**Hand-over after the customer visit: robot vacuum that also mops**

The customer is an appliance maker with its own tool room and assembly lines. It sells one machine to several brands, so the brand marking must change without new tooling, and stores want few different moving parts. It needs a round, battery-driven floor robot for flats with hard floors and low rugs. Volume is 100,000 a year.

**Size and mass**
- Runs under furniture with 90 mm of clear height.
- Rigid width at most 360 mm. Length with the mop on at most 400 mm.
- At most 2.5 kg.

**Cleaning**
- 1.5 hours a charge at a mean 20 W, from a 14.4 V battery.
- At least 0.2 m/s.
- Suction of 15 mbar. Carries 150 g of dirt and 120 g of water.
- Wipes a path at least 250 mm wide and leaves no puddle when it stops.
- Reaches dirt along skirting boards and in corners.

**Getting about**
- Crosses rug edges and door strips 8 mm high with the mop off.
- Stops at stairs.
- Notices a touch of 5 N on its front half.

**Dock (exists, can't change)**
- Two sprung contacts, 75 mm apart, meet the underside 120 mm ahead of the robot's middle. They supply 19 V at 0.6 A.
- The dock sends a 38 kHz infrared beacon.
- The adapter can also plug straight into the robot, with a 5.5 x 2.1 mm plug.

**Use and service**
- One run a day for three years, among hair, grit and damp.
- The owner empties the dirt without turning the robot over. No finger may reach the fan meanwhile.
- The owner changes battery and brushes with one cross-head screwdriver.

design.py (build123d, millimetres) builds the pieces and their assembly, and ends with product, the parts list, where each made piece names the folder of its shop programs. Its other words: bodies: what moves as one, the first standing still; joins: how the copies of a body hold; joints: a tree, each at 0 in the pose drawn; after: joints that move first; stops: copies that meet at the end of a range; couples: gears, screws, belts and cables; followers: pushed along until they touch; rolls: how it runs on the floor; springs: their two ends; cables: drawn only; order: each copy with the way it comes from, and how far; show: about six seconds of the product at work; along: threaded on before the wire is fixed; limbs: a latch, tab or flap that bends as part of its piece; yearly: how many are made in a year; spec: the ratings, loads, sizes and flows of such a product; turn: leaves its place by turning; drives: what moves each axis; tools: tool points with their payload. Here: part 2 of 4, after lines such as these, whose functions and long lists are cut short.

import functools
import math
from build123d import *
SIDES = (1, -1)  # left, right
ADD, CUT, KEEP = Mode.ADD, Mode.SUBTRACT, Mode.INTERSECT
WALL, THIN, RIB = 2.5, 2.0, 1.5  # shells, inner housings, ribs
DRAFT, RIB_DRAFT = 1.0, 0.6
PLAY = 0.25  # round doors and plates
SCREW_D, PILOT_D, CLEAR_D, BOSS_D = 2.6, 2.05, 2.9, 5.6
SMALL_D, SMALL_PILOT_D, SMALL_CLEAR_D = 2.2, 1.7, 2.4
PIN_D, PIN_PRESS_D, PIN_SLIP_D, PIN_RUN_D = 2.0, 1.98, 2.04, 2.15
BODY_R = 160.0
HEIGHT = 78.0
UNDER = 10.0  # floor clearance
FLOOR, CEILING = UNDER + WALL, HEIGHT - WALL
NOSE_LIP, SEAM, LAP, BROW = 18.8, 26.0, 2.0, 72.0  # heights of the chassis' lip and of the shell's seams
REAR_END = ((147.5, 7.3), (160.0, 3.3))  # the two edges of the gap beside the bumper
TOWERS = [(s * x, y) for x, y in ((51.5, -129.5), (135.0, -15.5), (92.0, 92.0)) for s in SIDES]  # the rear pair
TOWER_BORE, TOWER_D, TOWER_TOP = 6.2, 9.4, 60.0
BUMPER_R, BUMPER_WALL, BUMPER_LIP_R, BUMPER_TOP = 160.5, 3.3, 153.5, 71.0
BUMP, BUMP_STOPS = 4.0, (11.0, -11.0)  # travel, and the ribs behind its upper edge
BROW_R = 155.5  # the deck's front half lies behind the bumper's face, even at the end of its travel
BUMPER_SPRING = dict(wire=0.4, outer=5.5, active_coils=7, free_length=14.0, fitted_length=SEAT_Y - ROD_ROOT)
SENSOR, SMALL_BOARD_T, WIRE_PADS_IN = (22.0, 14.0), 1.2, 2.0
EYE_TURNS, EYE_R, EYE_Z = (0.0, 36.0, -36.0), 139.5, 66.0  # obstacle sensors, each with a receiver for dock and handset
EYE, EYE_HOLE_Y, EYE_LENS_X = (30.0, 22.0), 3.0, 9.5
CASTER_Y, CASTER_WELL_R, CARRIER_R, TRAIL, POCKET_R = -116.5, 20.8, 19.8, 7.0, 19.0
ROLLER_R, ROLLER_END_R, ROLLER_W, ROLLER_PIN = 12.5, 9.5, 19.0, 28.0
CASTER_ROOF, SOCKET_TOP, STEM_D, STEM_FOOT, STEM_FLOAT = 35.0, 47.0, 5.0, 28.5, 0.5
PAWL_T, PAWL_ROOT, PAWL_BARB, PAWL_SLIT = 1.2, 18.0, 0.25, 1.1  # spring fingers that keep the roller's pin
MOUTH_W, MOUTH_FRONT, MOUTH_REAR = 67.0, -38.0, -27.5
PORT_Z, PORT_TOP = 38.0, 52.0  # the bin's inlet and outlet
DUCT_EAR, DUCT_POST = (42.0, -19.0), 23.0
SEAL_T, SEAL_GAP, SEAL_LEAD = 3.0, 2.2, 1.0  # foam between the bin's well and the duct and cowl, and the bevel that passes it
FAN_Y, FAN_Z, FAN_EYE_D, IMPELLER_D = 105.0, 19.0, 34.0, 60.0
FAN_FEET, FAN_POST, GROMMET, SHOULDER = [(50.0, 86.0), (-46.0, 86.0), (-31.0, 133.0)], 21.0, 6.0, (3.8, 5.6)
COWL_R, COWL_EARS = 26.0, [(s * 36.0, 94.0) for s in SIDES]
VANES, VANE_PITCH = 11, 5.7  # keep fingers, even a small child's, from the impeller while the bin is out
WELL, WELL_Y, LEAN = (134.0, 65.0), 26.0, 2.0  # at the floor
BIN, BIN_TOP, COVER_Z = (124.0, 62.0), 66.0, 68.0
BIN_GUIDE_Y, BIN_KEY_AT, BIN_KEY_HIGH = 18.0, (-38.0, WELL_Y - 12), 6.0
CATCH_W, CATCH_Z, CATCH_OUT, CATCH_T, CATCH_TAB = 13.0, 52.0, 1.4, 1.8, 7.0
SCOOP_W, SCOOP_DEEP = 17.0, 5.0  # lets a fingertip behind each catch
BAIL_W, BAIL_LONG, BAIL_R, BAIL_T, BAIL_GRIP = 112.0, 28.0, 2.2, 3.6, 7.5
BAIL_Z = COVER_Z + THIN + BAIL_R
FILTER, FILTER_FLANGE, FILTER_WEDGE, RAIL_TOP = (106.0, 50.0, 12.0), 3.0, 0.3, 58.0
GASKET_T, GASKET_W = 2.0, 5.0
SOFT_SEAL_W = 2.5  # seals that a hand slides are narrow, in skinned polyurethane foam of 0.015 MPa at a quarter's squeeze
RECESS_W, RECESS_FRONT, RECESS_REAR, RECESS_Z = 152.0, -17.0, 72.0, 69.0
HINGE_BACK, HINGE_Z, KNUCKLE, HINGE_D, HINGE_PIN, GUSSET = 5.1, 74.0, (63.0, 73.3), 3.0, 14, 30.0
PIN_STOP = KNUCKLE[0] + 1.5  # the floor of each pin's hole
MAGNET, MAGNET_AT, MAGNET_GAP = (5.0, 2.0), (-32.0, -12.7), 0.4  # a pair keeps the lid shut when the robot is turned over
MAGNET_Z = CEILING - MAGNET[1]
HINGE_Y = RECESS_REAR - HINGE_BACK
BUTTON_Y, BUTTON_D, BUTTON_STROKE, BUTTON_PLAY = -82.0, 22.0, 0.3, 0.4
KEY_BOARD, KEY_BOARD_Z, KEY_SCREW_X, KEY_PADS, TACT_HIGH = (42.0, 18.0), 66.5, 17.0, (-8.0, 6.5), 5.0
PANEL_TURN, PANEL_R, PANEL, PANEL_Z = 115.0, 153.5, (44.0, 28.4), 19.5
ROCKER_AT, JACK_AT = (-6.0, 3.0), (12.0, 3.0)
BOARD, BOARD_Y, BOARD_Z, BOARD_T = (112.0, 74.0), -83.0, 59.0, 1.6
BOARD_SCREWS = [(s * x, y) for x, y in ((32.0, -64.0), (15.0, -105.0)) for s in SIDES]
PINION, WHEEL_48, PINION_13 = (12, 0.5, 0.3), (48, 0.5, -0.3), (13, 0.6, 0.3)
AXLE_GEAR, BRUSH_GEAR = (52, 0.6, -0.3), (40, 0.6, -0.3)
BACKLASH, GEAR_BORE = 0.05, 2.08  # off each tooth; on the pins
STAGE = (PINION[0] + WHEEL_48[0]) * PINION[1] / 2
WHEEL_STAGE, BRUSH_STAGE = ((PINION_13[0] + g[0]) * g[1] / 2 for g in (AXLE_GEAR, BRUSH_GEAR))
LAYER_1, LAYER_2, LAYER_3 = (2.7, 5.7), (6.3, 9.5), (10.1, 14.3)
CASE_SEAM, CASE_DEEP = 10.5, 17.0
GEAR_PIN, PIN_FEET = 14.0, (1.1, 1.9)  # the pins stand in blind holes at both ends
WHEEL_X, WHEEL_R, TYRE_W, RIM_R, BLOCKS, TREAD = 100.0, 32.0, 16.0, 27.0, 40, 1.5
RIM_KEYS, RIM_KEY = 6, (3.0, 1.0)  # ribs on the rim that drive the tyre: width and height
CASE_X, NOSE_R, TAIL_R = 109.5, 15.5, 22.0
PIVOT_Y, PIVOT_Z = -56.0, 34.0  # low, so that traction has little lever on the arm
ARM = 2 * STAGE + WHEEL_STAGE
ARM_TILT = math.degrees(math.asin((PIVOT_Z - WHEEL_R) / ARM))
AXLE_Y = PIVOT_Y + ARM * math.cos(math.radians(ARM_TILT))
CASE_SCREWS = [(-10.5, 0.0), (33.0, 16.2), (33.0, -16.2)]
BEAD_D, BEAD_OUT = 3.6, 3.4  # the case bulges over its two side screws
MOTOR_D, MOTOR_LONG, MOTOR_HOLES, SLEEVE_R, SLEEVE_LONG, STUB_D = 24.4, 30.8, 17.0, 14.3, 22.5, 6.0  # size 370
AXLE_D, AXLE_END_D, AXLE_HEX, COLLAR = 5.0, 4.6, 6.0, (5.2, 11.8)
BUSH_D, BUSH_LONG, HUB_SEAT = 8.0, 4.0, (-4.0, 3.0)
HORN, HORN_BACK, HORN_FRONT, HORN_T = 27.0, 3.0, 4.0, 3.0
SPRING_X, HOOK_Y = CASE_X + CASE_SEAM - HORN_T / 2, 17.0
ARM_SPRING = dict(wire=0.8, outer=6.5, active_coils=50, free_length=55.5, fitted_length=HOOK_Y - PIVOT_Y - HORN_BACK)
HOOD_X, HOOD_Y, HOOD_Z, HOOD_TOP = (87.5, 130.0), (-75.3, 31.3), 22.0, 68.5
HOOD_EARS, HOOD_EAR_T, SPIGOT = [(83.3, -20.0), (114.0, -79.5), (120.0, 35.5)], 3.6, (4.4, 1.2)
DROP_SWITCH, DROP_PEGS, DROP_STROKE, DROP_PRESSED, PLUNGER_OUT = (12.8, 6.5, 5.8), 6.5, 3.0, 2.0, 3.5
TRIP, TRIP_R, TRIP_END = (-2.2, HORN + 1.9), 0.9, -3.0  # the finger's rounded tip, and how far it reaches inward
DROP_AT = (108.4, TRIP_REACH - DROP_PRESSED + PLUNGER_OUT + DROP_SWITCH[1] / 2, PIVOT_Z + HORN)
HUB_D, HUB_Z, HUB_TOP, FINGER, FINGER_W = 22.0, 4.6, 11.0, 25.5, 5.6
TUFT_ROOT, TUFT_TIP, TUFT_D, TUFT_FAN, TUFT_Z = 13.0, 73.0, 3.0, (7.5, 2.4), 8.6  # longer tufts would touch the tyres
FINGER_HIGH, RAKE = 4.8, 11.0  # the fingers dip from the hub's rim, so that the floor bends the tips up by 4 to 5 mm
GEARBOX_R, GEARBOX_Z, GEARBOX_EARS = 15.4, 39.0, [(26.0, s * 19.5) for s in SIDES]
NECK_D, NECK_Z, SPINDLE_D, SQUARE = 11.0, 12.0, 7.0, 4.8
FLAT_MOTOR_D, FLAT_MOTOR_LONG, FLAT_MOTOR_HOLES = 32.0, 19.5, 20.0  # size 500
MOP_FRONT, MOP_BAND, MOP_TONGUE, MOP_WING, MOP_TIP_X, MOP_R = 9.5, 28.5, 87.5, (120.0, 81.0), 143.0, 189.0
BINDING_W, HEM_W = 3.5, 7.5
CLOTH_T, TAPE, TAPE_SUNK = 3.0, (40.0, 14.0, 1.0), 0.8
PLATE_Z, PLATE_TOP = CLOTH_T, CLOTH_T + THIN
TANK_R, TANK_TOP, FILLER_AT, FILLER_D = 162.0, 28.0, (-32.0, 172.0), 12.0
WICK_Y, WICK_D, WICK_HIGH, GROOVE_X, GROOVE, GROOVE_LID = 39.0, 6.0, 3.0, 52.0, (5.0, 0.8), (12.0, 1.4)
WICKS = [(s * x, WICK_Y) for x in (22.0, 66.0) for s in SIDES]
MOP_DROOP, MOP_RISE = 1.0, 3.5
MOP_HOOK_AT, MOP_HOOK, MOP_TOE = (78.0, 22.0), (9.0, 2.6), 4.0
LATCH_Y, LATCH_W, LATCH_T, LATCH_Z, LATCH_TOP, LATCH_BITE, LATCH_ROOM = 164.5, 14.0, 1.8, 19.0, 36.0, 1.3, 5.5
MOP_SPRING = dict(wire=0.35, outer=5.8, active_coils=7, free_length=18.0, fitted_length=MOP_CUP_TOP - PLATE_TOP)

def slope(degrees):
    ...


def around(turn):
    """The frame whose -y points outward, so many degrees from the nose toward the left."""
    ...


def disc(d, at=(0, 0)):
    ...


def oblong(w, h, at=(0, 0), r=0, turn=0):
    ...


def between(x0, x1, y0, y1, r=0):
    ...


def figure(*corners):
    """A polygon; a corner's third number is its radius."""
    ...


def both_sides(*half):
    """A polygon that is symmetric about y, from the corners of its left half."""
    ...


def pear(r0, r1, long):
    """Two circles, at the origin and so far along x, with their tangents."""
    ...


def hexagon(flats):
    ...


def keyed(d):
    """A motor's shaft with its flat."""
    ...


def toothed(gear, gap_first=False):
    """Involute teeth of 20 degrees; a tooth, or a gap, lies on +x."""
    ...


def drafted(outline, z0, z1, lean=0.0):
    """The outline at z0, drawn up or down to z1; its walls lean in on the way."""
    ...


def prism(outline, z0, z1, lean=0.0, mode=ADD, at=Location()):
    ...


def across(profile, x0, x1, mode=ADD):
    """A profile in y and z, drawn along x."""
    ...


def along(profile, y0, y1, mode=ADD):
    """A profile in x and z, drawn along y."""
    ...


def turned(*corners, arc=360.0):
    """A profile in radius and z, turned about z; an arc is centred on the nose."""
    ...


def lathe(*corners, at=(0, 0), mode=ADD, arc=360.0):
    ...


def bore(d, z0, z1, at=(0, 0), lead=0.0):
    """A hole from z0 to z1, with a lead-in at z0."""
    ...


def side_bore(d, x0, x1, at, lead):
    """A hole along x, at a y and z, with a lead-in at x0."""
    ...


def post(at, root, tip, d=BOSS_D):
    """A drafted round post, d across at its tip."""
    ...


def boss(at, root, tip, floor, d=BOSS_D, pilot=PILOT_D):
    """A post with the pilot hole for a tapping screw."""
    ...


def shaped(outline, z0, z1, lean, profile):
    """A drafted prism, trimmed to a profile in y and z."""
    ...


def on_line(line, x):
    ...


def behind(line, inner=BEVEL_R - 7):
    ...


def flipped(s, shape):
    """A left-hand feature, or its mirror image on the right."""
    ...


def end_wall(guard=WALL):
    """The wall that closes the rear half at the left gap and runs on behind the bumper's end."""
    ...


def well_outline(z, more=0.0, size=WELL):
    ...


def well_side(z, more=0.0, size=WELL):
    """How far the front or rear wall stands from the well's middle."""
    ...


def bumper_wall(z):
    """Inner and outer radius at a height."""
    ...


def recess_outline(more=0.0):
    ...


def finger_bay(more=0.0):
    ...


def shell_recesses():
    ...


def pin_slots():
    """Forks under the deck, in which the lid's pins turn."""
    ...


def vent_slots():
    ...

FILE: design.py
def shell_notches():
    """Openings that are open to the shell's lower edges: vents, the switch panel's window, and the bin's two ports."""
    return [*vent_slots(), around(PANEL_TURN) * drafted(oblong(PANEL[0] - 5, 14, (0, -BODY_R)), SEAM, PANEL_Z + PANEL[1] - 1.5, DRAFT),
            drafted(oblong(MOUTH_W, WELL[1] + 12, (0, WELL_Y)), PORT_Z, PORT_TOP, DRAFT)]


def shell_radius(z):
    return BODY_R - (z - SEAM) * slope(DRAFT)


def deck(less=0.0):
    """The deck as a solid, or the room under it: its front half is set back, for the bumper."""
    halves = []
    for r in (BROW_R, shell_radius(BROW)):
        top = HEIGHT - less
        halves.append(turned((0, BROW), (r - less, BROW), (r - less - (top - BROW) * slope(DRAFT), top, 5 - less), (0, top)))
    return halves[0] + (halves[1] & drafted(Pos(0, less - 1) * behind(REAR_END), BROW, HEIGHT + 1, DRAFT))


def seal_leads():
    """Bevels on the well's lower edges, which slide past the gaskets of duct and cowl."""
    bevels = []
    for s in SIDES:
        for z, deep, half in ((PORT_TOP, SEAL_LEAD, MOUTH_W / 2 - 0.2), (PORT_Z + 0.1, SEAL_LEAD / 2, MOUTH_W / 2 + GASKET_W + 2)):
            y = WELL_Y + s * well_side(z, THIN)
            with BuildPart() as bevel:
                across(figure((y - s * deep, z), (y + s * deep, z), (y + s * deep, z + 4 * deep)), -half, half)
            bevels.append(bevel.part)
    return bevels


def make_top_shell():
    edge, foot = shell_radius(BROW), BODY_R - WALL / 2
    with BuildPart() as skirt:
        lathe((foot, SEAM), (BODY_R, SEAM), (edge, BROW), (edge - WALL, BROW), (BODY_R - WALL, SEAM + LAP + 0.2), (foot, SEAM + LAP + 0.2))
        prism(behind(REAR_END), BROW, SEAM, RIB_DRAFT, KEEP)
    with BuildPart() as ends:
        for s in SIDES:
            add(flipped(s, drafted(end_wall(), CEILING + 0.5, SEAM + 0.2, 0.55)))
        lathe((0, SEAM), (BODY_R - WALL - 0.1, SEAM), (BODY_R - WALL - 0.1, SEAM + LAP + 0.2), (BODY_R - 1, SEAM + LAP + 0.2), (edge - 1, BROW), (edge - 4, CEILING + 1), (0, CEILING + 1), mode=KEEP)
    with BuildPart() as shell:
        add(deck())
        add(deck(WALL), mode=CUT)
        add(skirt.part)
        add(ends.part)

        # The lid's recess, and the upper half of the bin's well
        prism(recess_outline(WALL), CEILING + 0.5, RECESS_Z - WALL, DRAFT)
        prism(finger_bay(WALL), CEILING + 0.5, RECESS_Z - WALL, DRAFT)
        prism(well_outline(RECESS_Z, THIN), RECESS_Z, PORT_Z + 0.1, LEAN)
        add(shell_recesses(), mode=CUT)
        for s in SIDES:
            prism(oblong(RIB + 0.3, 5, (s * 45, RECESS_FRONT + 2)), RECESS_Z - 1, CEILING, RIB_DRAFT)  # the shut lid lies on these
            prism(between(s * (KNUCKLE[1] + 0.3), s * (RECESS_W / 2 - 0.4), HINGE_Y - 2, HINGE_Y + 0.4), RECESS_Z - 1, HINGE_Z - HINGE_D / 2 - 0.1, RIB_DRAFT)
        x, y = MAGNET_AT
        prism(between(x - 3.8, x + 3.8, RECESS_FRONT - 1, y + 3.75, 1), RECESS_Z - 1, MAGNET_Z - MAGNET_GAP, RIB_DRAFT)
        bore(MAGNET[0] + 0.15, MAGNET_Z - MAGNET_GAP, MAGNET_Z - MAGNET_GAP - MAGNET[1], MAGNET_AT)

        # Bosses for the chassis, the button board and the eyes
        for at in TOWERS:
            boss(at, CEILING + 0.5, TOWER_TOP, CEILING - 1.2)
        for s in SIDES:
            boss((s * KEY_SCREW_X, BUTTON_Y), CEILING + 0.5, KEY_BOARD_Z + SMALL_BOARD_T, CEILING, 4.6, SMALL_PILOT_D)
        for turn in EYE_TURNS:
            at = around(turn) * Pos(0, -EYE_R)
            boss(tuple((at * Pos(0, EYE_HOLE_Y)).position)[:2], CEILING + 0.5, EYE_Z, CEILING, 4.6, SMALL_PILOT_D)
            for s in SIDES:
                prism(oblong(RIB + 0.2, 6, (s * (EYE[0] / 2 + 0.9), -5)), CEILING + 0.5, EYE_Z - SMALL_BOARD_T - 2, RIB_DRAFT, at=at)

        # Pillars round the button pass a foot's load through the main board's screws into the chassis
        for at in BOARD_SCREWS:
            boss(at, CEILING + 0.5, BOARD_Z + BOARD_T + 2.4, CEILING)

        # A hooked rib holds the switch panel down and backs it; two more take a knock on the bumper's upper edge
        back, head = THIN - PANEL_R, PANEL_Z + PANEL[1] + 0.2
        prism(between(-1.2, 1.2, -edge + 1.5, back + 4), CEILING + 0.5, head, RIB_DRAFT, at=around(PANEL_TURN))
        prism(between(-0.9, 0.9, back + 0.25, back + 3.7), head, head - 3.8, 2, at=around(PANEL_TURN))
        for turn in BUMP_STOPS:
            face = bumper_wall(BUMPER_TOP)[0] - BUMP - 0.3
            prism(between(-0.9, 0.9, -face, 10 - face), CEILING + 0.5, BUMPER_TOP - 5, RIB_DRAFT, at=around(turn))

        bore(BUTTON_D + 2 * PLAY, HEIGHT, CEILING, (0, BUTTON_Y), 0.5)
        add(shell_notches() + pin_slots(), mode=CUT)
        add(seal_leads(), mode=CUT)
    return shell.part


def make_lid():
    rear = HINGE_Y + HINGE_BACK - 1
    r = HINGE_D / 2 + 1.5
    knuckle = figure((HINGE_Y - r - 0.2, CEILING + 0.5), (HINGE_Y - r, HINGE_Z - r, r - 0.2), (HINGE_Y + r, HINGE_Z - r, r - 0.2), (HINGE_Y + r + 0.2, CEILING + 0.5))
    gusset = figure((HINGE_Y, CEILING + 0.5), (HINGE_Y, HINGE_Z - r + 0.1), (HINGE_Y - 9, HINGE_Z - r + 0.1), (HINGE_Y - GUSSET, CEILING + 0.5))
    with BuildPart() as knuckles:
        for s in SIDES:
            add(shaped(between(s * KNUCKLE[0], s * KNUCKLE[1], HINGE_Y - 5, HINGE_Y + 5), CEILING + 0.5, HINGE_Z - r - 1, DRAFT, knuckle))
            for x in (KNUCKLE[0] + 1.1, sum(KNUCKLE) / 2, KNUCKLE[1] - 1.1):  # these carry a push on the open lid past its stop
                add(shaped(oblong(RIB + 0.2, 2 * GUSSET + 2, (s * x, HINGE_Y)), CEILING + 0.5, HINGE_Z - r - 1, DRAFT, gusset))
            side_bore(HINGE_D - 0.03, s * KNUCKLE[1], s * PIN_STOP, (HINGE_Y, HINGE_Z), 0.4)
    with BuildPart() as lid:
        prism(recess_outline(-0.4), CEILING, HEIGHT)
        across(figure((RECESS_FRONT, CEILING), (RECESS_FRONT, HEIGHT), (rear, HEIGHT, 2), (rear, CEILING)), -RECESS_W, RECESS_W, KEEP)
        add(knuckles.part)
        for s in SIDES:
            prism(oblong(RIB, 8, (s * 30, WELL_Y + 14)), CEILING + 0.5, COVER_Z + THIN + 0.3, RIB_DRAFT)  # keeps the bin down
        post(MAGNET_AT, CEILING, MAGNET_Z, MAGNET[0] + 2.4)
        bore(MAGNET[0] + 0.15, MAGNET_Z, CEILING, MAGNET_AT)
    return lid.part


def make_button():
    """It rests on its switch; the flange has play under the deck, so that it never holds the switch down."""
    r, stem, flange = BUTTON_D / 2, KEY_BOARD_Z + SMALL_BOARD_T + TACT_HIGH, CEILING - BUTTON_PLAY
    with BuildPart() as button:
        lathe((0, HEIGHT + 0.3), (r - 0.05, HEIGHT + 0.3, 0.8), (r, flange), (r + 1.8, flange), (r + 1.8, flange - 1.3), (r - 1.4, flange - 1.3),
              (r - 1.5, HEIGHT - 1.4), (1.3, HEIGHT - 1.4), (1.2, stem), (0, stem))
    return button.part


def make_switch_panel():
    with BuildPart() as panel:
        prism(oblong(*PANEL, r=0.6), 0, -THIN)
        prism(oblong(19.2, 12.9, ROCKER_AT), 0, -THIN, mode=CUT)  # the 19 x 13 cut-out of a snap-in rocker
        bore(8.2, 0, -THIN, JACK_AT)  # for a 5.5 x 2.1 jack with an M8 thread
    return panel.part


# Gears

def make_pinion():
    with BuildPart() as pinion:
        prism(toothed(PINION), LAYER_1[0] - 0.2, LAYER_1[1] + 0.2)
        prism(keyed(PIN_D + 0.08), 0, CASE_SEAM, mode=CUT)  # driven by the shaft's flat, held by retaining compound
    return pinion.part


def compound_gear(wheel, pinion, pinion_end):
    """A wheel of 48 teeth with a thinner web, and a pinion on its far face."""
    with BuildPart() as gear:
        prism(toothed(WHEEL_48, True), *wheel)
        lathe((2.6, wheel[0]), (9.6, wheel[0]), (9.4, wheel[0] + 1.4), (2.8, wheel[0] + 1.4), mode=CUT)
        prism(toothed(pinion), wheel[1], pinion_end)
        bore(GEAR_BORE, wheel[0], pinion_end, lead=0.2)
    return gear.part


def make_first_gear():
    return compound_gear(LAYER_1, PINION, LAYER_3[0] - 0.2)


def make_second_gear():
    return compound_gear(LAYER_2, PINION_13, LAYER_3[1] + 0.3)


def make_axle_gear():
    with BuildPart() as gear:
        prism(toothed(AXLE_GEAR, True), *LAYER_3)
        prism(disc(25.5), LAYER_3[1], COLLAR[1], 3, CUT)
        post((0, 0), LAYER_3[0], COLLAR[0], 10)
        prism(hexagon(AXLE_HEX + 0.05), *COLLAR, mode=CUT)
    return gear.part


def make_brush_gear():
    """Its spindle runs in the gearbox's neck and ends in a square for the brush."""
    shoulder, end = GEARBOX_Z - HUB_TOP, GEARBOX_Z - HUB_Z - 3.4
    with BuildPart() as gear:
        prism(toothed(BRUSH_GEAR, True), *LAYER_3)
        prism(disc(18.5), LAYER_3[0], LAYER_3[0] + 2.2, 3, CUT)
        prism(disc(SPINDLE_D + 3), LAYER_3[1], CASE_DEEP - THIN - 0.1)
        prism(disc(SPINDLE_D), LAYER_3[1], shoulder, 0.55)
        prism(oblong(SQUARE, SQUARE, r=0.6), shoulder, end)
        prism(disc(3.2), LAYER_3[0], shoulder - 6.5, DRAFT, CUT)
        bore(PILOT_D, end, shoulder - 5, lead=0.3)
    return gear.part


# Wheel drive: x runs from the pivot to the axle, z outward from the motor's face

def case_outline(less=0.0):
    return pear(NOSE_R - less, TAIL_R - less, ARM)


def case_beads(z):
    for u, v in CASE_SCREWS[1:]:
        prism(disc(BEAD_D, (u, v + math.copysign(BEAD_OUT, v))), CASE_SEAM, z, DRAFT)


def gear_pins():
    return [(STAGE, 0), (2 * STAGE, 0)]


def make_gearcase(s=1):
    with BuildPart() as case:
        prism(case_outline(), CASE_SEAM, 0, DRAFT)
        case_beads(0)
        prism(case_outline(1.05), CASE_SEAM, CASE_SEAM + 1.2)  # grease lip
        prism(case_outline(THIN), CASE_SEAM + 1.2, THIN, DRAFT, CUT)

        # The sleeve holds the motor and is the arm's inner journal
        step = HOOD_X[0] + THIN + 0.8 - CASE_X
        lathe((MOTOR_D / 2 + 0.1, 0), (NOSE_R - 0.4, 0), (NOSE_R - 0.6, step), (SLEEVE_R, step), (SLEEVE_R - 0.04, -SLEEVE_LONG), (MOTOR_D / 2 + 0.6, -SLEEVE_LONG), (MOTOR_D / 2 + 0.32, 0.6 - SLEEVE_LONG))
        bore(6.5, 0, THIN, lead=0.3)
        for side in SIDES:
            bore(3.2, 0, THIN, (0, side * MOTOR_HOLES / 2))

        # Seats of the pins and the inner bush, and screw bosses
        for at, top, foot in zip(gear_pins(), (LAYER_1[0], LAYER_2[0]), PIN_FEET):
            post(at, 1, top - 0.2, 4.4)
            bore(PIN_SLIP_D, top - 0.2, foot, at, 0.2)
        post((ARM, 0), 1, 1 + BUSH_LONG, BUSH_D + 3.6)
        bore(BUSH_D - 0.08, 1 + BUSH_LONG, 1, (ARM, 0), 0.3)
        bore(AXLE_D + 0.6, 0, 1, (ARM, 0))
        for at in CASE_SCREWS:
            boss(at, 1, CASE_SEAM, THIN, 4.6, SMALL_PILOT_D)
            prism(oblong(3.4, 1.4, r=0), 1, CASE_SEAM, RIB_DRAFT, at=Pos(*at) * Rot(Z=math.copysign(90, at[1]) if at[1] else 180) * Pos(2.6 if not at[1] else 2.2, 0))

        # The horn takes the spring's hook, and its finger presses the drop switch
        upright = Rot(Z=ARM_TILT)
        prism(figure((-HORN_FRONT, NOSE_R - 1.6), (HORN_BACK + 3, NOSE_R - 0.6), (HORN_BACK, NOSE_R + 2), (HORN_BACK, HORN + 3, 1.5), (-HORN_FRONT, HORN + 3, 1)), CASE_SEAM, CASE_SEAM - HORN_T, at=upright)
        prism(between(0.1 - HORN_FRONT, TRIP[0] + TRIP_R, NOSE_R - 1.3, TRIP[1] + TRIP_R, TRIP_R), CASE_SEAM - HORN_T, TRIP_END, RIB_DRAFT, at=upright)
        prism(disc(2, (0, HORN)), CASE_SEAM, CASE_SEAM - HORN_T, mode=CUT, at=upright)
        if s < 0:
            mirror(about=Plane.XZ, mode=Mode.REPLACE)
    return case.part


def make_left_gearcase():
    return make_gearcase(1)


def make_right_gearcase():
    return make_gearcase(-1)


def make_gearcase_cover():
    inside, stub_end = CASE_DEEP - THIN, HOOD_X[1] + 0.3 - CASE_X
    with BuildPart() as cover:
        prism(case_outline(), CASE_SEAM, CASE_DEEP, DRAFT)
        fillet(cover.edges().group_by(Axis.Z)[-1], 0.8)
        case_beads(CASE_DEEP - 1)
        prism(case_outline(THIN), CASE_SEAM, inside, DRAFT, CUT)
        for at in CASE_SCREWS:
            post(at, inside + 0.5, CASE_SEAM, 6.6)
        prism(case_outline(0.95) - case_outline(THIN + 0.1), CASE_SEAM, CASE_SEAM + 1.3, mode=CUT)
        for at in CASE_SCREWS:
            bore(4.6, CASE_DEEP, CASE_DEEP - 2, at)
            bore(SMALL_CLEAR_D, CASE_DEEP, CASE_SEAM, at)
        for at, end, foot in zip(gear_pins(), (LAYER_3[0], LAYER_3[1] + 0.5), PIN_FEET):
            post(at, inside + 0.5, end, 4.4)
            bore(PIN_SLIP_D, end, foot + GEAR_PIN + 0.1, at, 0.2)
        seat = CASE_DEEP - 1
        post((ARM, 0), inside + 0.5, seat - BUSH_LONG, BUSH_D + 3.6)
        bore(BUSH_D - 0.08, seat - BUSH_LONG, seat, (ARM, 0), 0.3)
        bore(AXLE_D + 0.6, CASE_DEEP, seat, (ARM, 0))

        # The arm's outer journal
        lathe((0, CASE_DEEP), (STUB_D / 2 + 1.5, CASE_DEEP), (STUB_D / 2 + 1.5, CASE_DEEP + 0.9), (STUB_D / 2, CASE_DEEP + 0.9), (STUB_D / 2, stub_end - 0.4), (STUB_D / 2 - 0.4, stub_end), (0, stub_end))
        bore(2.6, inside, stub_end - 1.5)
    return cover.part


def make_bush():
    r, inner = BUSH_D / 2, AXLE_D / 2 + 0.02
    with BuildPart() as bush:
        lathe((inner, 0), (r, 0), (r, BUSH_LONG), (inner, BUSH_LONG))
    return bush.part


def axle_profile(collar_r):
    """From the knurled end in the wheel to the outer journal."""
    tip, shoulder, end = WHEEL_X + HUB_SEAT[0] - CASE_X, -0.6, CASE_DEEP - 0.6
    small, r = AXLE_END_D / 2, AXLE_D / 2
    return [(0, tip), (small - 0.4, tip), (small, tip + 0.6), (small, shoulder), (r, shoulder + 0.5), (r, COLLAR[0]), (collar_r, COLLAR[0]),
            (collar_r, COLLAR[1]), (r, COLLAR[1]), (r, end - 0.4), (r - 0.4, end), (0, end)]


def make_axle():
    with BuildPart() as axle:
        lathe(*axle_profile(AXLE_D / 2 + 0.2))
        prism(hexagon(AXLE_HEX), *COLLAR)
    return axle.part


def rim_keys(root):
    wide, high = RIM_KEY
    return [Rot(Z=360 * k / RIM_KEYS) * between(root, RIM_R + high, -wide / 2, wide / 2) for k in range(RIM_KEYS)]


def make_wheel_hub():
    half, nose = TYRE_W / 2, CASE_X - WHEEL_X - 0.6
    with BuildPart() as hub:
        lathe((0, -half), (4.2, -half), (4.4, -1), (RIM_R - 2.1, -1), (RIM_R - 1.9, -half), (RIM_R - 0.1, -half), (RIM_R, -1), (RIM_R + 0.6, -0.6),
              (RIM_R + 0.6, 0.6), (RIM_R, 1), (RIM_R - 0.1, half), (RIM_R - 1.9, half), (RIM_R - 2.1, 1), (4.4, 1), (4.2, nose), (0, nose))
        for turn in range(0, 360, 60):
            for s in SIDES:
                prism(between(3.5, RIM_R - 1.5, -0.7, 0.7), 0, s * (half - 2), RIB_DRAFT, at=Rot(Z=turn))
        for key in rim_keys(RIM_R - 1.2):
            for s in SIDES:
                prism(key, 0, s * (half - 0.3), RIB_DRAFT)
        seat = AXLE_END_D / 2 - 0.025
        lathe((0, nose), (seat + 0.6, nose), (seat + 0.2, nose - 0.4), (seat + 0.1, HUB_SEAT[1] + 0.3), (seat, HUB_SEAT[1]), (seat, HUB_SEAT[0]),
              (seat - 0.6, HUB_SEAT[0]), (seat - 0.7, 2 - half), (0, 2 - half), mode=CUT)
    return hub.part


def make_tyre():
    half, seat, pitch = TYRE_W / 2, RIM_R - 0.3, 360 / BLOCKS
    with BuildPart() as tyre:
        for s in SIDES:  # two staggered rows of blocks
            with BuildSketch(Plane.XY.offset(s * 0.5)):
                Circle(WHEEL_R)
                with PolarLocations(WHEEL_R, BLOCKS, start_angle=pitch * (0.5 + s / 4)):
                    Rectangle(2 * TREAD + 0.4, 1.6, mode=CUT)
            extrude(amount=s * (half - 0.5))
        prism(disc(2 * (WHEEL_R - TREAD)), -half, half)
        lathe((0, -half), (seat, -half), (seat, -1), (seat + 0.6, -0.6), (seat + 0.6, 0.6), (seat, 1), (seat, half), (0, half), mode=CUT)
        for key in rim_keys(seat - 1):
            prism(key, -half, half, mode=CUT)
    return tyre.part


def hood_body(wall=0.0):
    (x0, x1), (y0, y1), top = HOOD_X, HOOD_Y, HOOD_TOP - wall
    lean = (top - HOOD_Z) * slope(DRAFT)
    profile = figure((y0 + wall, HOOD_Z), (y1 - wall, HOOD_Z), (y1 - wall - lean, top, 12 - wall), (y0 + wall + lean, top, 3 - wall))
    return shaped(between(x0 + wall, x1 - wall, y0 - 5, y1 + 5), HOOD_Z, HOOD_TOP + 1, RIB_DRAFT, profile)


def hood_forks():
    """The two slots in which the arm's journals turn."""
    forks = []
    for r, x in ((SLEEVE_R + 0.1, HOOD_X[0]), (STUB_D / 2 + 0.1, HOOD_X[1])):
        with BuildPart() as fork:
            across(figure((PIVOT_Y - r - 0.3, HOOD_Z), (PIVOT_Y + r + 0.3, HOOD_Z), (PIVOT_Y + r, PIVOT_Z), (PIVOT_Y - r, PIVOT_Z)), x - 3, x + 3)
            across(disc(2 * r, (PIVOT_Y, PIVOT_Z)), x - 3, x + 3)
        forks.append(fork.part)
    return forks


def spring_slot():
    """Through it the spring is hooked on from above, once the hood is screwed down."""
    return drafted(between(SPRING_X - 4.5, SPRING_X + 4.5, PIVOT_Y - 7, HOOK_Y + 6, 1), HOOD_TOP, PIVOT_Z + HORN + 2, DRAFT)


def make_hood(s=1):
    """Covers the wheel and carries the arm, its spring, its upper stop and the drop switch"""
    roof, (x, y, z) = HOOD_TOP - THIN, DROP_AT
    with BuildPart() as hood:
        add(hood_body())
        for at in HOOD_EARS:
            inward = (7 if at[0] < HOOD_X[0] else 0, 0 if at[0] < HOOD_X[0] else math.copysign(7, -at[1]))
            prism(oblong(7 + abs(inward[0]), 7 + abs(inward[1]), (at[0] + inward[0] / 2, at[1] + inward[1] / 2), 3), HOOD_Z, HOOD_Z + HOOD_EAR_T)
            bore(SPIGOT[0] + 0.3, HOOD_Z, HOOD_Z + SPIGOT[1] + 0.2, at, 0.3)
            bore(CLEAR_D, HOOD_Z, HOOD_Z + HOOD_EAR_T, at)
        add(hood_body(THIN), mode=CUT)
        for fork in hood_forks():
            add(fork, mode=CUT)
        prism(oblong(1.9, 12, (SPRING_X + 5.1, AXLE_Y)), roof + 0.5, WHEEL_R + TAIL_R + 0.03, RIB_DRAFT)
        # Two ribs carry the bar for the spring's rear eye
        for side in SIDES:
            prism(oblong(RIB + 0.2, 54, (SPRING_X + side * 5.1, HOOK_Y - 21.5)), roof + 0.5, PIVOT_Z + HORN - 2.5, RIB_DRAFT)
        prism(between(SPRING_X - 5.1, SPRING_X + 5.1, HOOK_Y, HOOK_Y + 2.6), PIVOT_Z + HORN + 2, PIVOT_Z + HORN - 2, RIB_DRAFT)
        add(spring_slot(), mode=CUT)

        # A screw and a peg hold the drop switch
        screw_at, peg_at = ((x + side * DROP_PEGS / 2, y + 1.6) for side in SIDES)
        boss(screw_at, roof + 0.5, z + DROP_SWITCH[2] / 2, HOOD_TOP, 3.8, 1.3)
        post(peg_at, roof + 0.5, z + DROP_SWITCH[2] / 2, 3.4)
        prism(disc(1.9, peg_at), roof, z)
        prism(oblong(14, 2.6, (x + 1.5, y + 5.6), 1), HOOD_TOP, roof - 2, mode=CUT)
        if s < 0:
            mirror(about=Plane.YZ, mode=Mode.REPLACE)
    return hood.part


def make_left_hood():
    return make_hood(1)


def make_right_hood():
    return make_hood(-1)


def make_spring(spring):
    with BuildPart() as coil:
        prism(disc(spring["outer"]) - disc(spring["outer"] - 2 * spring["wire"]), 0, spring["fitted_length"])
    return coil.part


def make_arm_spring():
    return make_spring(ARM_SPRING)


def make_bumper_spring():
    return make_spring(BUMPER_SPRING)


def make_mop_spring():
    return make_spring(MOP_SPRING)


# Brush drive: x runs from the brush inward, z down from the motor's face

def gearbox_outline(less=0.0):
    return pear(GEARBOX_R - less, GEARBOX_R - less, BRUSH_STAGE + STAGE)


def gearbox_lugs(z0, z1):
    for u, v in GEARBOX_EARS:
        prism(oblong(7, 10, (u, v - math.copysign(1.5, v)), 3), z0, z1)
        bore(CLEAR_D, z0, z1, (u, v))


def make_gearbox_lid():
    with BuildPart() as lid:
        prism(gearbox_outline(), CASE_SEAM, 0, DRAFT)
        gearbox_lugs(CASE_SEAM, CASE_SEAM - THIN)
        prism(gearbox_outline(1.05), CASE_SEAM, CASE_SEAM + 1.2)
        prism(gearbox_outline(THIN), CASE_SEAM + 1.2, THIN, DRAFT, CUT)
        post((BRUSH_STAGE + STAGE, 0), 1, LAYER_1[0] - 0.2, 4.4)
        bore(PIN_SLIP_D, LAYER_1[0] - 0.2, PIN_FEET[0] - 0.1, (BRUSH_STAGE + STAGE, 0), 0.2)
        post((0, 0), 1, LAYER_3[0] + 2, 2.8)  # keeps the brush gear down
        bore(6.5, 0, THIN, (BRUSH_STAGE, 0), 0.3)
        for s in SIDES:
            bore(2.7, 0, THIN, (BRUSH_STAGE, s * FLAT_MOTOR_HOLES / 2))
        prism(oblong(1.4, 7), 1, LAYER_3[0] + 2, RIB_DRAFT)
    return lid.part


def make_gearbox():
    inside, neck = CASE_DEEP - THIN, GEARBOX_Z - NECK_Z
    with BuildPart() as box:
        prism(gearbox_outline(), CASE_SEAM, CASE_DEEP, DRAFT)
        gearbox_lugs(CASE_SEAM, CASE_SEAM + THIN)
        prism(gearbox_outline(THIN), CASE_SEAM, inside, DRAFT, CUT)
        prism(gearbox_outline(0.95), CASE_SEAM, CASE_SEAM + 1.3, mode=CUT)
        post((0, 0), inside + 0.5, neck, NECK_D)
        prism(disc(SPINDLE_D + 0.2), inside, neck, 0.55, CUT)
        post((BRUSH_STAGE + STAGE, 0), inside + 0.5, LAYER_3[0], 4.4)
        bore(PIN_SLIP_D, LAYER_3[0], PIN_FEET[0] + GEAR_PIN, (BRUSH_STAGE + STAGE, 0), 0.2)
        # This pin stands in line with the motor, whose shaft keeps it in
        post((BRUSH_STAGE, 0), LAYER_3[1] + 0.5, LAYER_2[0] + GEAR_PIN + 1.2, 4.6)
        bore(PIN_PRESS_D, LAYER_3[1] + 0.5, LAYER_2[0] + GEAR_PIN, (BRUSH_STAGE, 0), 0.2)
    return box.part


def make_felt_ring():
    with BuildPart() as ring:
        prism(disc(NECK_D + 3) - disc(SPINDLE_D), 0, NECK_Z - HUB_TOP)
    return ring.part


def raked(x):
    """The height of a finger's axis."""
    return TUFT_Z - (x - HUB_D / 2) * slope(RAKE)


def tuft_root():
    with BuildPart() as root:
        with BuildSketch(Plane.YZ.offset(TUFT_ROOT)):
            with Locations((0, raked(TUFT_ROOT))):
                Circle(TUFT_D / 2)
        extrude(amount=(FINGER - TUFT_ROOT) / math.cos(math.radians(RAKE)), dir=Vector(1, 0, -slope(RAKE)).normalized())
    return root.part


def make_tuft(on_floor=True):
    """Straight bristles along +x, round at the root and fanned out at the tip; the floor bends them up."""
    lift = (TUFT_FAN[1] / 2 - raked(TUFT_TIP)) * on_floor
    with BuildPart() as tuft:
        add(tuft_root())
        for u in (k / 4 for k in range(5)):
            x = FINGER + u * (TUFT_TIP - FINGER)
            with BuildSketch(Plane.YZ.offset(x)):
                with Locations((0, raked(x) + lift * u * u * (3 - u) / 2)):
                    Ellipse(*[(TUFT_D + u * (size - TUFT_D)) / 2 for size in TUFT_FAN])
        loft()
    return tuft.part


def tuft_places():
    return [Rot(Z=turn) for turn in (0, 120, 240)]


def make_brush_hub():
    """Its three fingers are moulded over the tufts; they are radial, so that one hub serves both sides."""
    r, half = HUB_D / 2, FINGER_W / 2
    with BuildPart() as hub:
        lathe((0, HUB_Z + 0.6), (r - 0.05, HUB_Z + 0.6, 1), (r, TUFT_Z), (r - 0.1, HUB_TOP), (0, HUB_TOP))
        outline = between(7, FINGER + 2, -half, half)
        with BuildPart(mode=Mode.PRIVATE) as finger:
            for way in SIDES:
                prism(outline, 0, way * FINGER_HIGH / 2, 2, at=Pos(r, 0, TUFT_Z) * Rot(Y=RAKE) * Pos(-r, 0))
            prism(between(0, FINGER, -r, r), 0, HUB_TOP, mode=KEEP)
            add(tuft_root(), mode=CUT)
        add([place * finger.part for place in tuft_places()])
        lathe((4.9, HUB_Z + 3.4), (r - 2, HUB_Z + 3.4), (r - 1.8, HUB_TOP), (4.7, HUB_TOP), mode=CUT)
        prism(oblong(SQUARE + 0.1, SQUARE + 0.1, r=0.5), HUB_TOP, HUB_Z + 3.4, mode=CUT)
        bore(7.4, HUB_Z, HUB_Z + 1.7)
        bore(CLEAR_D, HUB_Z, HUB_TOP)
    return hub.part


# Caster: about the swivel axis, with the roller trailing toward +y

def roller_pocket(more=0.0):
    """Its front follows the roller's barrel."""
    half, radius, sweep = ROLLER_W / 2 + 0.7 + more, ROLLER_R + 1 + more, POCKET_R + more
    front = TRAIL - radius - 0.3
    with BuildSketch() as outline:
        add(disc(2 * sweep, (0, front + sweep)))
        add(between(-half, half, TRAIL, CARRIER_R + 3))
        add(between(-half, half, front - 1, CARRIER_R + 3), mode=KEEP)
    return drafted(outline.sketch, 0, ROLLER_R + radius, DRAFT)


def pawl_windows():
    """Between the pin and each spring finger, from its barb up through the roof."""
    return [drafted(between(s * (ROLLER_W / 2 - 0.5), s * (ROLLER_PIN / 2 + 0.2), TRAIL - 0.3, TRAIL - PIN_D / 2 - 0.5), ROLLER_R - 0.3, 2 * ROLLER_R + 1 + THIN, -DRAFT) for s in SIDES]

def make_caster_carrier():
    r, low, roof = CARRIER_R, 5.5, 2 * ROLLER_R + 1
    with BuildPart() as hollow:
        lathe((0, low + THIN), (r - THIN - 0.3, low + THIN, 11), (r - THIN, roof + THIN), (0, roof + THIN))
        add(roller_pocket(THIN), mode=CUT)
        prism(between(-r, r, TRAIL - 5.6, TRAIL + 2.5), 0, PAWL_ROOT + 1.5, DRAFT, CUT)
    with BuildPart() as carrier:
        lathe((0, low), (r - 0.3, low, 13), (r, roof + THIN), (0, roof + THIN))
        add(hollow.part, mode=CUT)
        add(roller_pocket(), mode=CUT)
        post((0, 0), roof + 1, CASTER_ROOF, STEM_D + 2 * THIN)
        bore(STEM_D - 0.08, CASTER_ROOF, STEM_FOOT, lead=0.4)  # the stem bottoms, which sets the swivel's end float
        # The pin snaps up past a spring finger on each side, and comes out again with about 25 N
        pin, end = PIN_D / 2, ROLLER_PIN / 2 + 0.2
        back = pin + 0.5 + PAWL_T
        throat = figure((1.8, 0), (-1.8, 0), (PAWL_BARB - pin, ROLLER_R - 1.4), (PAWL_BARB - pin, ROLLER_R), (pin, ROLLER_R), (pin + 0.02, ROLLER_R - 1.4))
        across(Pos(TRAIL, 0) * throat + disc(PIN_D, (TRAIL, ROLLER_R)), -end, end, CUT)
        add(pawl_windows(), mode=CUT)
        prism(between(-end - PAWL_SLIT, end + PAWL_SLIT, TRAIL - back, TRAIL - back - PAWL_SLIT - 0.2), 0, PAWL_ROOT, RIB_DRAFT, CUT)
        for s in SIDES:
            prism(between(s * (end - 0.3), s * (end + PAWL_SLIT), TRAIL - 0.1, TRAIL - back - 0.6), 0, PAWL_ROOT, RIB_DRAFT, CUT)
    return carrier.part


def make_caster_roller():
    half = ROLLER_W / 2
    with BuildPart() as roller:
        with BuildSketch(Plane.XZ):
            with BuildLine():
                ThreePointArc((ROLLER_END_R, -half), (ROLLER_R, 0), (ROLLER_END_R, half))
                Polyline((ROLLER_END_R, half), (0, half), (0, -half), (ROLLER_END_R, -half))
            make_face()
        revolve(axis=Axis.Z)
        for s in SIDES:
            lathe((2.6, s * half), (ROLLER_END_R - 1, s * half), (ROLLER_END_R - 1.15, s * 1), (2.8, s * 1), mode=CUT)
            lathe((0, 0), (PIN_RUN_D / 2, 0), (PIN_RUN_D / 2 + 0.1, s * (half - 0.3)), (PIN_RUN_D / 2 + 0.4, s * half), (0, s * half), mode=CUT)
    return roller.part


def stem_profile():
    r, top = STEM_D / 2, SOCKET_TOP + STEM_FLOAT
    return [(0, STEM_FOOT), (r - 0.4, STEM_FOOT), (r, STEM_FOOT + 0.6), (r, top), (4, top), (4, top + 1.3), (3.7, top + 1.6), (0, top + 1.6)]


def make_caster_stem():
    with BuildPart() as stem:
        lathe(*stem_profile())
    return stem.part


# Air way

def duct_rear():
    """At the seam of the bin's well, whose two leaning walls the duct's rear edge follows."""
    return WELL_Y - well_side(PORT_Z, THIN + SEAL_GAP)


def duct_edge(top, past=0.0):
    foot, rear = UNDER + THIN + WALL, duct_rear() + past
    return [(rear - (top - PORT_Z) * slope(LEAN), top), (rear, PORT_Z), (rear - 0.3, foot)]


def duct_body(wall=0.0, past=0.0):
    """The riser from the mouth to the bin's inlet; with a wall, its outside. It keeps the mouth's section, so that the air stays fast."""
    foot, top = UNDER + THIN + WALL, PORT_TOP + wall
    profile = figure((MOUTH_FRONT - wall, foot), (MOUTH_FRONT - wall + 0.05, foot + 1 + wall / 2), (duct_rear() - 1.5 - wall / 2, top), *duct_edge(top, past))
    return shaped(oblong(MOUTH_W + 0.4 + 2 * wall, 100), foot, PORT_TOP + 5, RIB_DRAFT, profile)


def duct_sockets():
    return [drafted(disc(BOSS_D + 0.7, (s * DUCT_EAR[0], DUCT_EAR[1])), UNDER + THIN + WALL, DUCT_POST, DRAFT) for s in SIDES]


def make_suction_duct():
    foot = UNDER + THIN + WALL
    with BuildPart() as duct:
        add(duct_body(THIN))
        x, top = MOUTH_W / 2 + 0.6 + GASKET_W, PORT_TOP + GASKET_W  # a flange backs the whole gasket
        add(shaped(between(-x, x, duct_rear() - 2.6, 0), foot, top, RIB_DRAFT, figure((MOUTH_FRONT, foot), (MOUTH_FRONT, top), *duct_edge(top))))
        for s, socket in zip(SIDES, duct_sockets()):
            at = (s * DUCT_EAR[0], DUCT_EAR[1])
            prism(disc(BOSS_D + 3.7, at), foot, DUCT_POST + THIN, DRAFT)
            prism(oblong(4, 2, (s * (MOUTH_W / 2 + 3.2), at[1])), foot, DUCT_POST + THIN, RIB_DRAFT)
            add(socket, mode=CUT)
            bore(CLEAR_D, DUCT_POST, DUCT_POST + THIN, at)
        add(duct_body(past=2), mode=CUT)
    return duct.part


def make_duct_gasket():
    x, high = MOUTH_W / 2 + 0.2, PORT_TOP - UNDER - THIN - WALL
    with BuildPart() as gasket:
        prism(between(-x - GASKET_W, x + GASKET_W, 0, high + GASKET_W) - between(-x, x, -1, high), 0, SEAL_T)
    return gasket.part


def cowl_front(z=PORT_Z):
    return WELL_Y + well_side(z, THIN + SEAL_GAP)


def cowl_outline(less=0.0, past=0.0):
    x, y = MOUTH_W / 2 + THIN + 0.3 - less, cowl_front() - past
    return both_sides((x, y), (x, y + 14, 10), (COWL_R - less - 3, FAN_Y + COWL_R - less, 18 - less))


def cowl_room():
    return drafted(cowl_outline(THIN, 3), PORT_Z, PORT_TOP, DRAFT)


def make_fan_cowl():
    with BuildPart() as cowl:
        prism(cowl_outline(), PORT_Z, PORT_TOP + THIN, RIB_DRAFT)
        half = MOUTH_W / 2 + GASKET_W + 0.3  # a flange backs the gasket
        prism(between(-half, half, cowl_front() - 1, cowl_front() + 2.4), PORT_Z, PORT_TOP + GASKET_W, RIB_DRAFT)
        for x, y in COWL_EARS:
            prism(oblong(12, 7, (x - math.copysign(2.5, x), y), 3), PORT_Z, PORT_Z + THIN)
            bore(CLEAR_D, PORT_Z, PORT_Z + THIN, (x, y))
        across(figure((cowl_front(), PORT_Z), (cowl_front(HEIGHT), HEIGHT), (WELL_Y, HEIGHT), (WELL_Y, PORT_Z)), -MOUTH_W, MOUTH_W, CUT)
        add(cowl_room(), mode=CUT)
        for k in range(VANES):
            prism(oblong(RIB, 6.5, ((k - VANES // 2) * VANE_PITCH, cowl_front() + 4.2)), PORT_TOP + 0.5, PORT_Z + 0.3, RIB_DRAFT)
    return cowl.part


def volute(less=0.0, past=0.0):
    """A spiral that widens toward its outlet, which points at the vents."""
    spiral = [((33.2 + 10.3 * k / 6 - less) * math.cos(a), FAN_Y + (33.2 + 10.3 * k / 6 - less) * math.sin(a)) for k in range(7) for a in [math.radians(48 + 52 * k)]]
    mouth = FAN_Y + 32 + past
    with BuildSketch() as sketch:
        with BuildLine():
            for k in (0, 2, 4):
                ThreePointArc(*spiral[k:k + 3])
            Polyline(spiral[6], (spiral[6][0], mouth), (spiral[0][0] + 2.5 * less, mouth), spiral[0])
        make_face()
    return sketch.sketch


def make_blower():
    """Bought: the volute with its stator, its feet and the flange for the cowl."""
    skin, foot = 1.5, FAN_POST + THIN
    with BuildPart() as blower:
        prism(volute(), FAN_Z, PORT_Z)
        prism(cowl_outline(), PORT_Z, PORT_Z - skin)
        for x, y in COWL_EARS:
            prism(oblong(12, 7, (x - math.copysign(2.5, x), y), 3), PORT_Z, PORT_Z - 7)
        for x, y in FAN_FEET:
            turn = math.degrees(math.atan2(FAN_Y - y, -x))
            prism(pear(5.5, 5.5, 14), foot, foot + THIN, at=Pos(x, y) * Rot(Z=turn))
            bore(5.5, foot, foot + THIN, (x, y))
        prism(volute(skin, 1), FAN_Z + skin, PORT_Z - skin, mode=CUT)
        for at in COWL_EARS:
            prism(disc(5.4, at), PORT_Z, PORT_Z - 7)
            bore(2.5, PORT_Z, PORT_Z - 6, at)
        bore(FAN_EYE_D, PORT_Z, PORT_Z - skin, (0, FAN_Y))
        prism(disc(17, (0, FAN_Y)), FAN_Z + skin, FAN_Z + 9)
        bore(3.05, FAN_Z + 9, FAN_Z + 1, (0, FAN_Y))
    return blower.part


def make_impeller():
    """Bought with the blower: the rotor's bell, a back plate and nine backward-curved blades."""
    low, r = FAN_Z + 2.3, IMPELLER_D / 2
    with BuildPart() as impeller:
        lathe((0, FAN_Z + 1), (1.5, FAN_Z + 1), (1.5, FAN_Z + 9.5), (9, FAN_Z + 9.5), (9, low), (r, low), (r, low + 1.2), (11, low + 1.2), (11, FAN_Z + 11.5, 3), (0, FAN_Z + 11.5))
        with BuildSketch(Plane.XY.offset(low + 1)):
            with BuildLine():
                spine = ThreePointArc((15, 0), (22, -6), (r * 0.79, -r * 0.58))
            with BuildSketch(mode=Mode.PRIVATE) as blade:
                SlotArc(spine, 1.1)
            with PolarLocations(0, 9):
                add(blade.sketch)
        extrude(amount=PORT_Z - low - 3.3)
    return impeller.part


# Bin

def bin_outline(z, more=0.0):
    return well_outline(z, more, BIN)


def bin_ports():
    return [Plane.XZ.offset(-WELL_Y).location * drafted(between(-MOUTH_W / 2, MOUTH_W / 2, PORT_Z, PORT_TOP, 2), s * (BIN[1] / 2 - 3), s * BIN[1]) for s in SIDES]


def bin_wall(s, z, more=0.0, size=BIN):
    """The frame of the front (-1) or rear (1) wall at a height: z points out of the bin, y up the wall."""
    lean = math.radians(LEAN)
    return Location(Plane((0, WELL_Y + s * well_side(z, more, size), z), (-s, 0, 0), (0, s * math.cos(lean), -math.sin(lean))))


def catch_x():
    return BIN[0] / 2 + (BIN_TOP - FLOOR) * slope(LEAN) + CATCH_OUT


def bin_hollows(wall=0.0):
    """The finger scoops in its ends, and the socket for the chassis' key; with a wall, what they raise inside."""
    x, y, top = BIN[0] / 2 - SCOOP_DEEP - wall, SCOOP_W / 2 + wall, FLOOR + BIN_KEY_HIGH + 0.5 + wall
    return [*[drafted(between(s * x, s * (BIN[0] / 2 + 8), WELL_Y - y, WELL_Y + y, 1.5 + wall), FLOOR, CATCH_Z + wall, DRAFT) for s in SIDES],
            Pos(*BIN_KEY_AT) * turned((0, FLOOR), (5.5 + wall, FLOOR), (4 + wall, top), (0, top))]


def filter_rails():
    """The filter wedges down between them and the rear wall. Turned round, its flanges land on their tops."""
    floor, x = FLOOR + THIN, FILTER[0] / 2
    y = (FILTER_PLACE * Pos(0, -FILTER[1] / 2, -FILTER[2] - FILTER_WEDGE)).position.Y
    outline = figure((x - 3, y - 2.4), (x + 2.5, y - 2.4), (x + 2.5, y + 4.6), (BIN[0] / 2 + 4, y + 4.6), (BIN[0] / 2 + 4, y + 7), (x + 0.3, y + 7), (x + 0.3, y), (x - 3, y))
    rail = drafted(outline, floor, RAIL_TOP, RIB_DRAFT)
    return [flipped(s, rail) for s in SIDES]


def make_bin():
    with BuildPart() as room:
        prism(bin_outline(BIN_TOP, -THIN), BIN_TOP, FLOOR + THIN, LEAN)
        add(bin_hollows(THIN) + filter_rails(), mode=CUT)
    with BuildPart() as tub:
        prism(bin_outline(BIN_TOP), BIN_TOP, FLOOR, LEAN)
        for s in SIDES:  # ledges for the cover's catches
            prism(between(s * (BIN[0] / 2), s * catch_x(), WELL_Y - CATCH_W / 2 - 0.5, WELL_Y + CATCH_W / 2 + 0.5), BIN_TOP, CATCH_Z, RIB_DRAFT)
        add(room.part, mode=CUT)
        add(bin_hollows() + bin_ports(), mode=CUT)
    return tub.part


def catch_windows():
    half = CATCH_W / 2 + 0.4
    return [drafted(between(s * (catch_x() - 1), s * (catch_x() + 0.25), WELL_Y - half, WELL_Y + half), COVER_Z + THIN, CATCH_Z - 0.05) for s in SIDES]


def make_bin_cover():
    top, x = COVER_Z + THIN, catch_x()
    with BuildPart() as cover:
        prism(bin_outline(BIN_TOP, 0.8), COVER_Z, top)
        prism(bin_outline(BIN_TOP, -THIN - 0.15) - bin_outline(BIN_TOP, -THIN - 1.75), COVER_Z, COVER_Z - 4.5, LEAN)
        tip = COVER_Z - 8
        y = WELL_Y + well_side(tip, -THIN, BIN)
        prism(between(-FILTER[0] / 2 - 0.5, FILTER[0] / 2 + 0.5, y - 3, y + 1), COVER_Z, tip, -DRAFT, CUT)
        for y in (WELL_Y - 18, WELL_Y + 10):  # two ribs keep it flat on its gasket
            prism(oblong(BIN[0] - 2.6, RIB + 0.3, (0, y)), COVER_Z, tip, DRAFT)
        for s, window in zip(SIDES, catch_windows()):
            out, end = x + 0.25 + CATCH_T, CATCH_Z - CATCH_TAB
            prism(between(s * (x - 3), s * out, WELL_Y - CATCH_W / 2 - 2.6, WELL_Y + CATCH_W / 2 + 2.6, 0.5), COVER_Z, top)
            add(window, mode=CUT)
            # Each catch runs on past its barb as a tab, over the bin's finger scoop
            arm = figure((x + 0.25, COVER_Z), (out, COVER_Z), (out - 0.22, end), (x + 0.7, end), (x + 0.3, CATCH_Z - 3), (x - 0.85, CATCH_Z - 0.6), (x - 0.85, CATCH_Z - 0.05), (x + 0.13, CATCH_Z - 0.05))
            with BuildPart(mode=Mode.PRIVATE) as catch:
                prism(between(x - 3, x + 3, WELL_Y - CATCH_W / 2, WELL_Y + CATCH_W / 2), COVER_Z, end, RIB_DRAFT)
                along(arm, WELL_Y - CATCH_W, WELL_Y + CATCH_W, KEEP)
            add(flipped(s, catch.part))
            lug = figure((WELL_Y - 3.4, top), (WELL_Y + 3.4, top), (WELL_Y + 2.3, BAIL_Z + 2.4, 2), (WELL_Y - 2.3, BAIL_Z + 2.4, 2))
            add(shaped(between(s * (BAIL_W / 2 + 0.2), s * (BAIL_W / 2 + 3.4), WELL_Y - 5, WELL_Y + 5), top, BAIL_Z + 3, DRAFT, lug))
            side_bore(PIN_PRESS_D, s * (BAIL_W / 2 + 3.4), s * BAIL_W / 2, (WELL_Y, BAIL_Z), 0.3)  # its pin is pressed flush
    return cover.part


def make_bin_handle():
    x, y = BAIL_W / 2, -BAIL_LONG
    with BuildPart() as bail:
        half = both_sides((x, BAIL_R + 1), (x, y, 8)) - both_sides((x - BAIL_T, BAIL_R + 2), (x - BAIL_T, y + BAIL_GRIP, 8))
        for s in SIDES:
            prism(half, 0, s * BAIL_R, 2)
        across(figure((y - 1, -BAIL_R), (BAIL_R, -BAIL_R, BAIL_R - 0.1), (BAIL_R, BAIL_R, BAIL_R - 0.1), (y - 1, BAIL_R)), -x, x, KEEP)
        across(disc(PIN_RUN_D), -x - 1, x + 1, CUT)
    return bail.part


def make_cover_gasket():
    with BuildPart() as gasket:
        prism(bin_outline(BIN_TOP, 0.8) - bin_outline(BIN_TOP, -THIN - 0.1), COVER_Z, COVER_Z - 1.5 * (COVER_Z - BIN_TOP))
    return gasket.part


def port_ring(wide, thick):
    high = PORT_TOP - PORT_Z
    with BuildPart() as gasket:
        prism(oblong(MOUTH_W + 2 * wide, high + 2 * wide, r=2 + wide) - oblong(MOUTH_W, high, r=2), 0, thick)
    return gasket.part


def make_port_gasket():
    return port_ring(SOFT_SEAL_W, GASKET_T)


def make_cowl_gasket():
    return port_ring(GASKET_W, SEAL_T)


def make_inlet_flap():
    with BuildPart() as flap:
        prism(between(-MOUTH_W / 2 - 2.5, MOUTH_W / 2 + 2.5, -9.5, 15, 1.5), 0, -0.5)
    return flap.part


def make_filter_frame():
    """Two wedges press its open side to the bin's rear wall, and keep it in when the bin is tipped out; its bars carry the mesh."""
    w, h, deep = FILTER
    face = lambda y: -deep - FILTER_WEDGE - (y + h / 2) * slope(LEAN + RIB_DRAFT)
    low, high = 6 - h / 2, h / 2 - 6
    wedge = figure((low - 3, 0.5 - deep), (low - 3, -deep), (low, face(low)), (high, face(high)), (high + 3, -deep), (high + 3, 0.5 - deep))
    with BuildPart() as frame:
        prism(oblong(w, h, r=3), 0, -deep, RIB_DRAFT)
        prism(oblong(w + 2 * FILTER_FLANGE, h - 8, r=1.5), 0, -RIB)
        for s in SIDES:
            across(wedge, s * (w / 2 - 1.8), s * (w / 2 - 0.3))
        prism(oblong(w - 3.2, h - 3.2, r=1.4), 0, RIB - deep, RIB_DRAFT, CUT)
        for k in (-1, 0, 1):
            prism(oblong(w / 3 - 4.5, h - 9, (k * (w / 3 - 2), 0), 2), -deep, RIB - deep, mode=CUT)
    return frame.part


def make_filter_gasket():
    with BuildPart() as gasket:
        prism(oblong(*FILTER[:2], r=3) - oblong(FILTER[0] - 2 * SOFT_SEAL_W, FILTER[1] - 2 * SOFT_SEAL_W, r=1), 0, SEAL_T)
    return gasket.part


def make_filter_mesh():
    with BuildPart() as mesh:
        prism(oblong(FILTER[0] - 3.6, FILTER[1] - 3.6, r=1.4), 0, 0.3)
    return mesh.part


def make_filter_paper():
    w, h, pleats, deep = FILTER[0] - 3.5, FILTER[1] - 3.5, 16, 7.0
    folds = [((w - 2) * (k / (2 * pleats) - 0.5), deep * (k % 2)) for k in range(2 * pleats + 1)]
    with BuildPart() as paper:
        along(figure(*folds, *[(x, z + 1) for x, z in folds[::-1]]), -h / 2, h / 2)
        for s in SIDES:
            prism(between(s * (w / 2 - 1.2), s * w / 2, -h / 2 + 1.3, h / 2 - 1.3), 0, deep + 1)
    return paper.part


# Mop

def mop_corners(front, less=0.0):
    """The left half of the T, from its front edge to the wing's tip."""
    r = MOP_R - less
    tip = (MOP_TIP_X - 1.2 * less, math.sqrt(r * r - (MOP_TIP_X - 1.2 * less) ** 2))
    return [(MOP_TONGUE - less, front + less, 1.5), (MOP_TONGUE - less, MOP_WING[1] + less, 8 + less), (MOP_WING[0] - 0.6 * less, MOP_WING[1] + less, 5 - less), tip]


def mop_outline(front, less=0.0):
    corners = mop_corners(front, less)
    x, y = corners[-1]
    with BuildSketch() as sketch:
        add(both_sides(*corners))
        add(disc(2 * (MOP_R - less)) & between(-MOP_R, MOP_R, y, MOP_R + 1))
        fillet([v for v in sketch.vertices() if abs(abs(v.X) - x) < 0.01], 4.5 - less)
    return sketch.sketch


def make_cloth():
    with BuildPart() as cloth:
        prism(mop_outline(MOP_FRONT, BINDING_W) & between(-MOP_R, MOP_R, MOP_BAND, MOP_R), 0, CLOTH_T)
    return cloth.part


def make_cloth_band():
    """The smooth leading strip, sewn to the pile."""
    with BuildPart() as band:
        prism(between(BINDING_W - MOP_TONGUE, MOP_TONGUE - BINDING_W, MOP_FRONT, MOP_BAND), CLOTH_T - 2, CLOTH_T)
    return band.part


def make_binding():
    """Bought tape, stitched round the cut edge and over the band's seam."""
    with BuildPart() as binding:
        prism(mop_outline(MOP_FRONT) - mop_outline(MOP_FRONT - 10, BINDING_W), 0, CLOTH_T)
        prism(between(1 - MOP_TONGUE, MOP_TONGUE - 1, MOP_BAND - HEM_W, MOP_BAND), CLOTH_T - 2.5, CLOTH_T - 2)
    return binding.part


def tank_outline(less=0.0):
    """A crescent behind the tail, between the wings' slanted edges."""
    (x0, y0), (x1, y1) = MOP_WING, mop_corners(MOP_FRONT)[-1]
    edge, shift = ((x0, y0), (x1, y1)), 1.15 * (less + 1.5)
    with BuildSketch() as sketch:
        Circle(MOP_R - 1.5 - less)
        Circle(TANK_R + less, mode=CUT)
        add(both_sides(*[(x - shift, y) for x, y in (on_line(edge, x0 - 5), on_line(edge, MOP_R))]), mode=KEEP)
        fillet(sketch.vertices(), 5 - less)
        half = LATCH_W / 2 + 2.5 + less  # room for the latch, and the stop behind it
        add(between(-half, half, BODY_R - 20, LATCH_Y + LATCH_ROOM + less, 1 + less), mode=CUT)
    return sketch.sketch


def waterway(wide):
    """From the tank forward on both sides, and across over the wicks."""
    x = WICKS[-2][0] + wide / 2
    with BuildSketch() as sketch:
        add(between(-x, x, WICK_Y - wide / 2, WICK_Y + wide / 2, wide / 2 - 0.1))
        for s in SIDES:
            add(between(s * GROOVE_X - wide / 2, s * GROOVE_X + wide / 2, WICK_Y, TANK_R + 4))
    return sketch.sketch


def mop_windows():
    """Under the hooks' toes and the latch's barb."""
    (x, y), (w, t) = MOP_HOOK_AT, MOP_HOOK
    toes = [drafted(between(s * x - w / 2 - 0.2, s * x + w / 2 + 0.2, y - t / 2 - MOP_TOE - 0.3, y - t / 2), PLATE_Z, FLOOR + MOP_DROOP) for s in SIDES]
    return [*toes, drafted(between(-LATCH_W / 2 - 0.2, LATCH_W / 2 + 0.2, LATCH_Y - LATCH_BITE - 0.5, LATCH_Y), PLATE_Z, LATCH_Z + MOP_DROOP)]
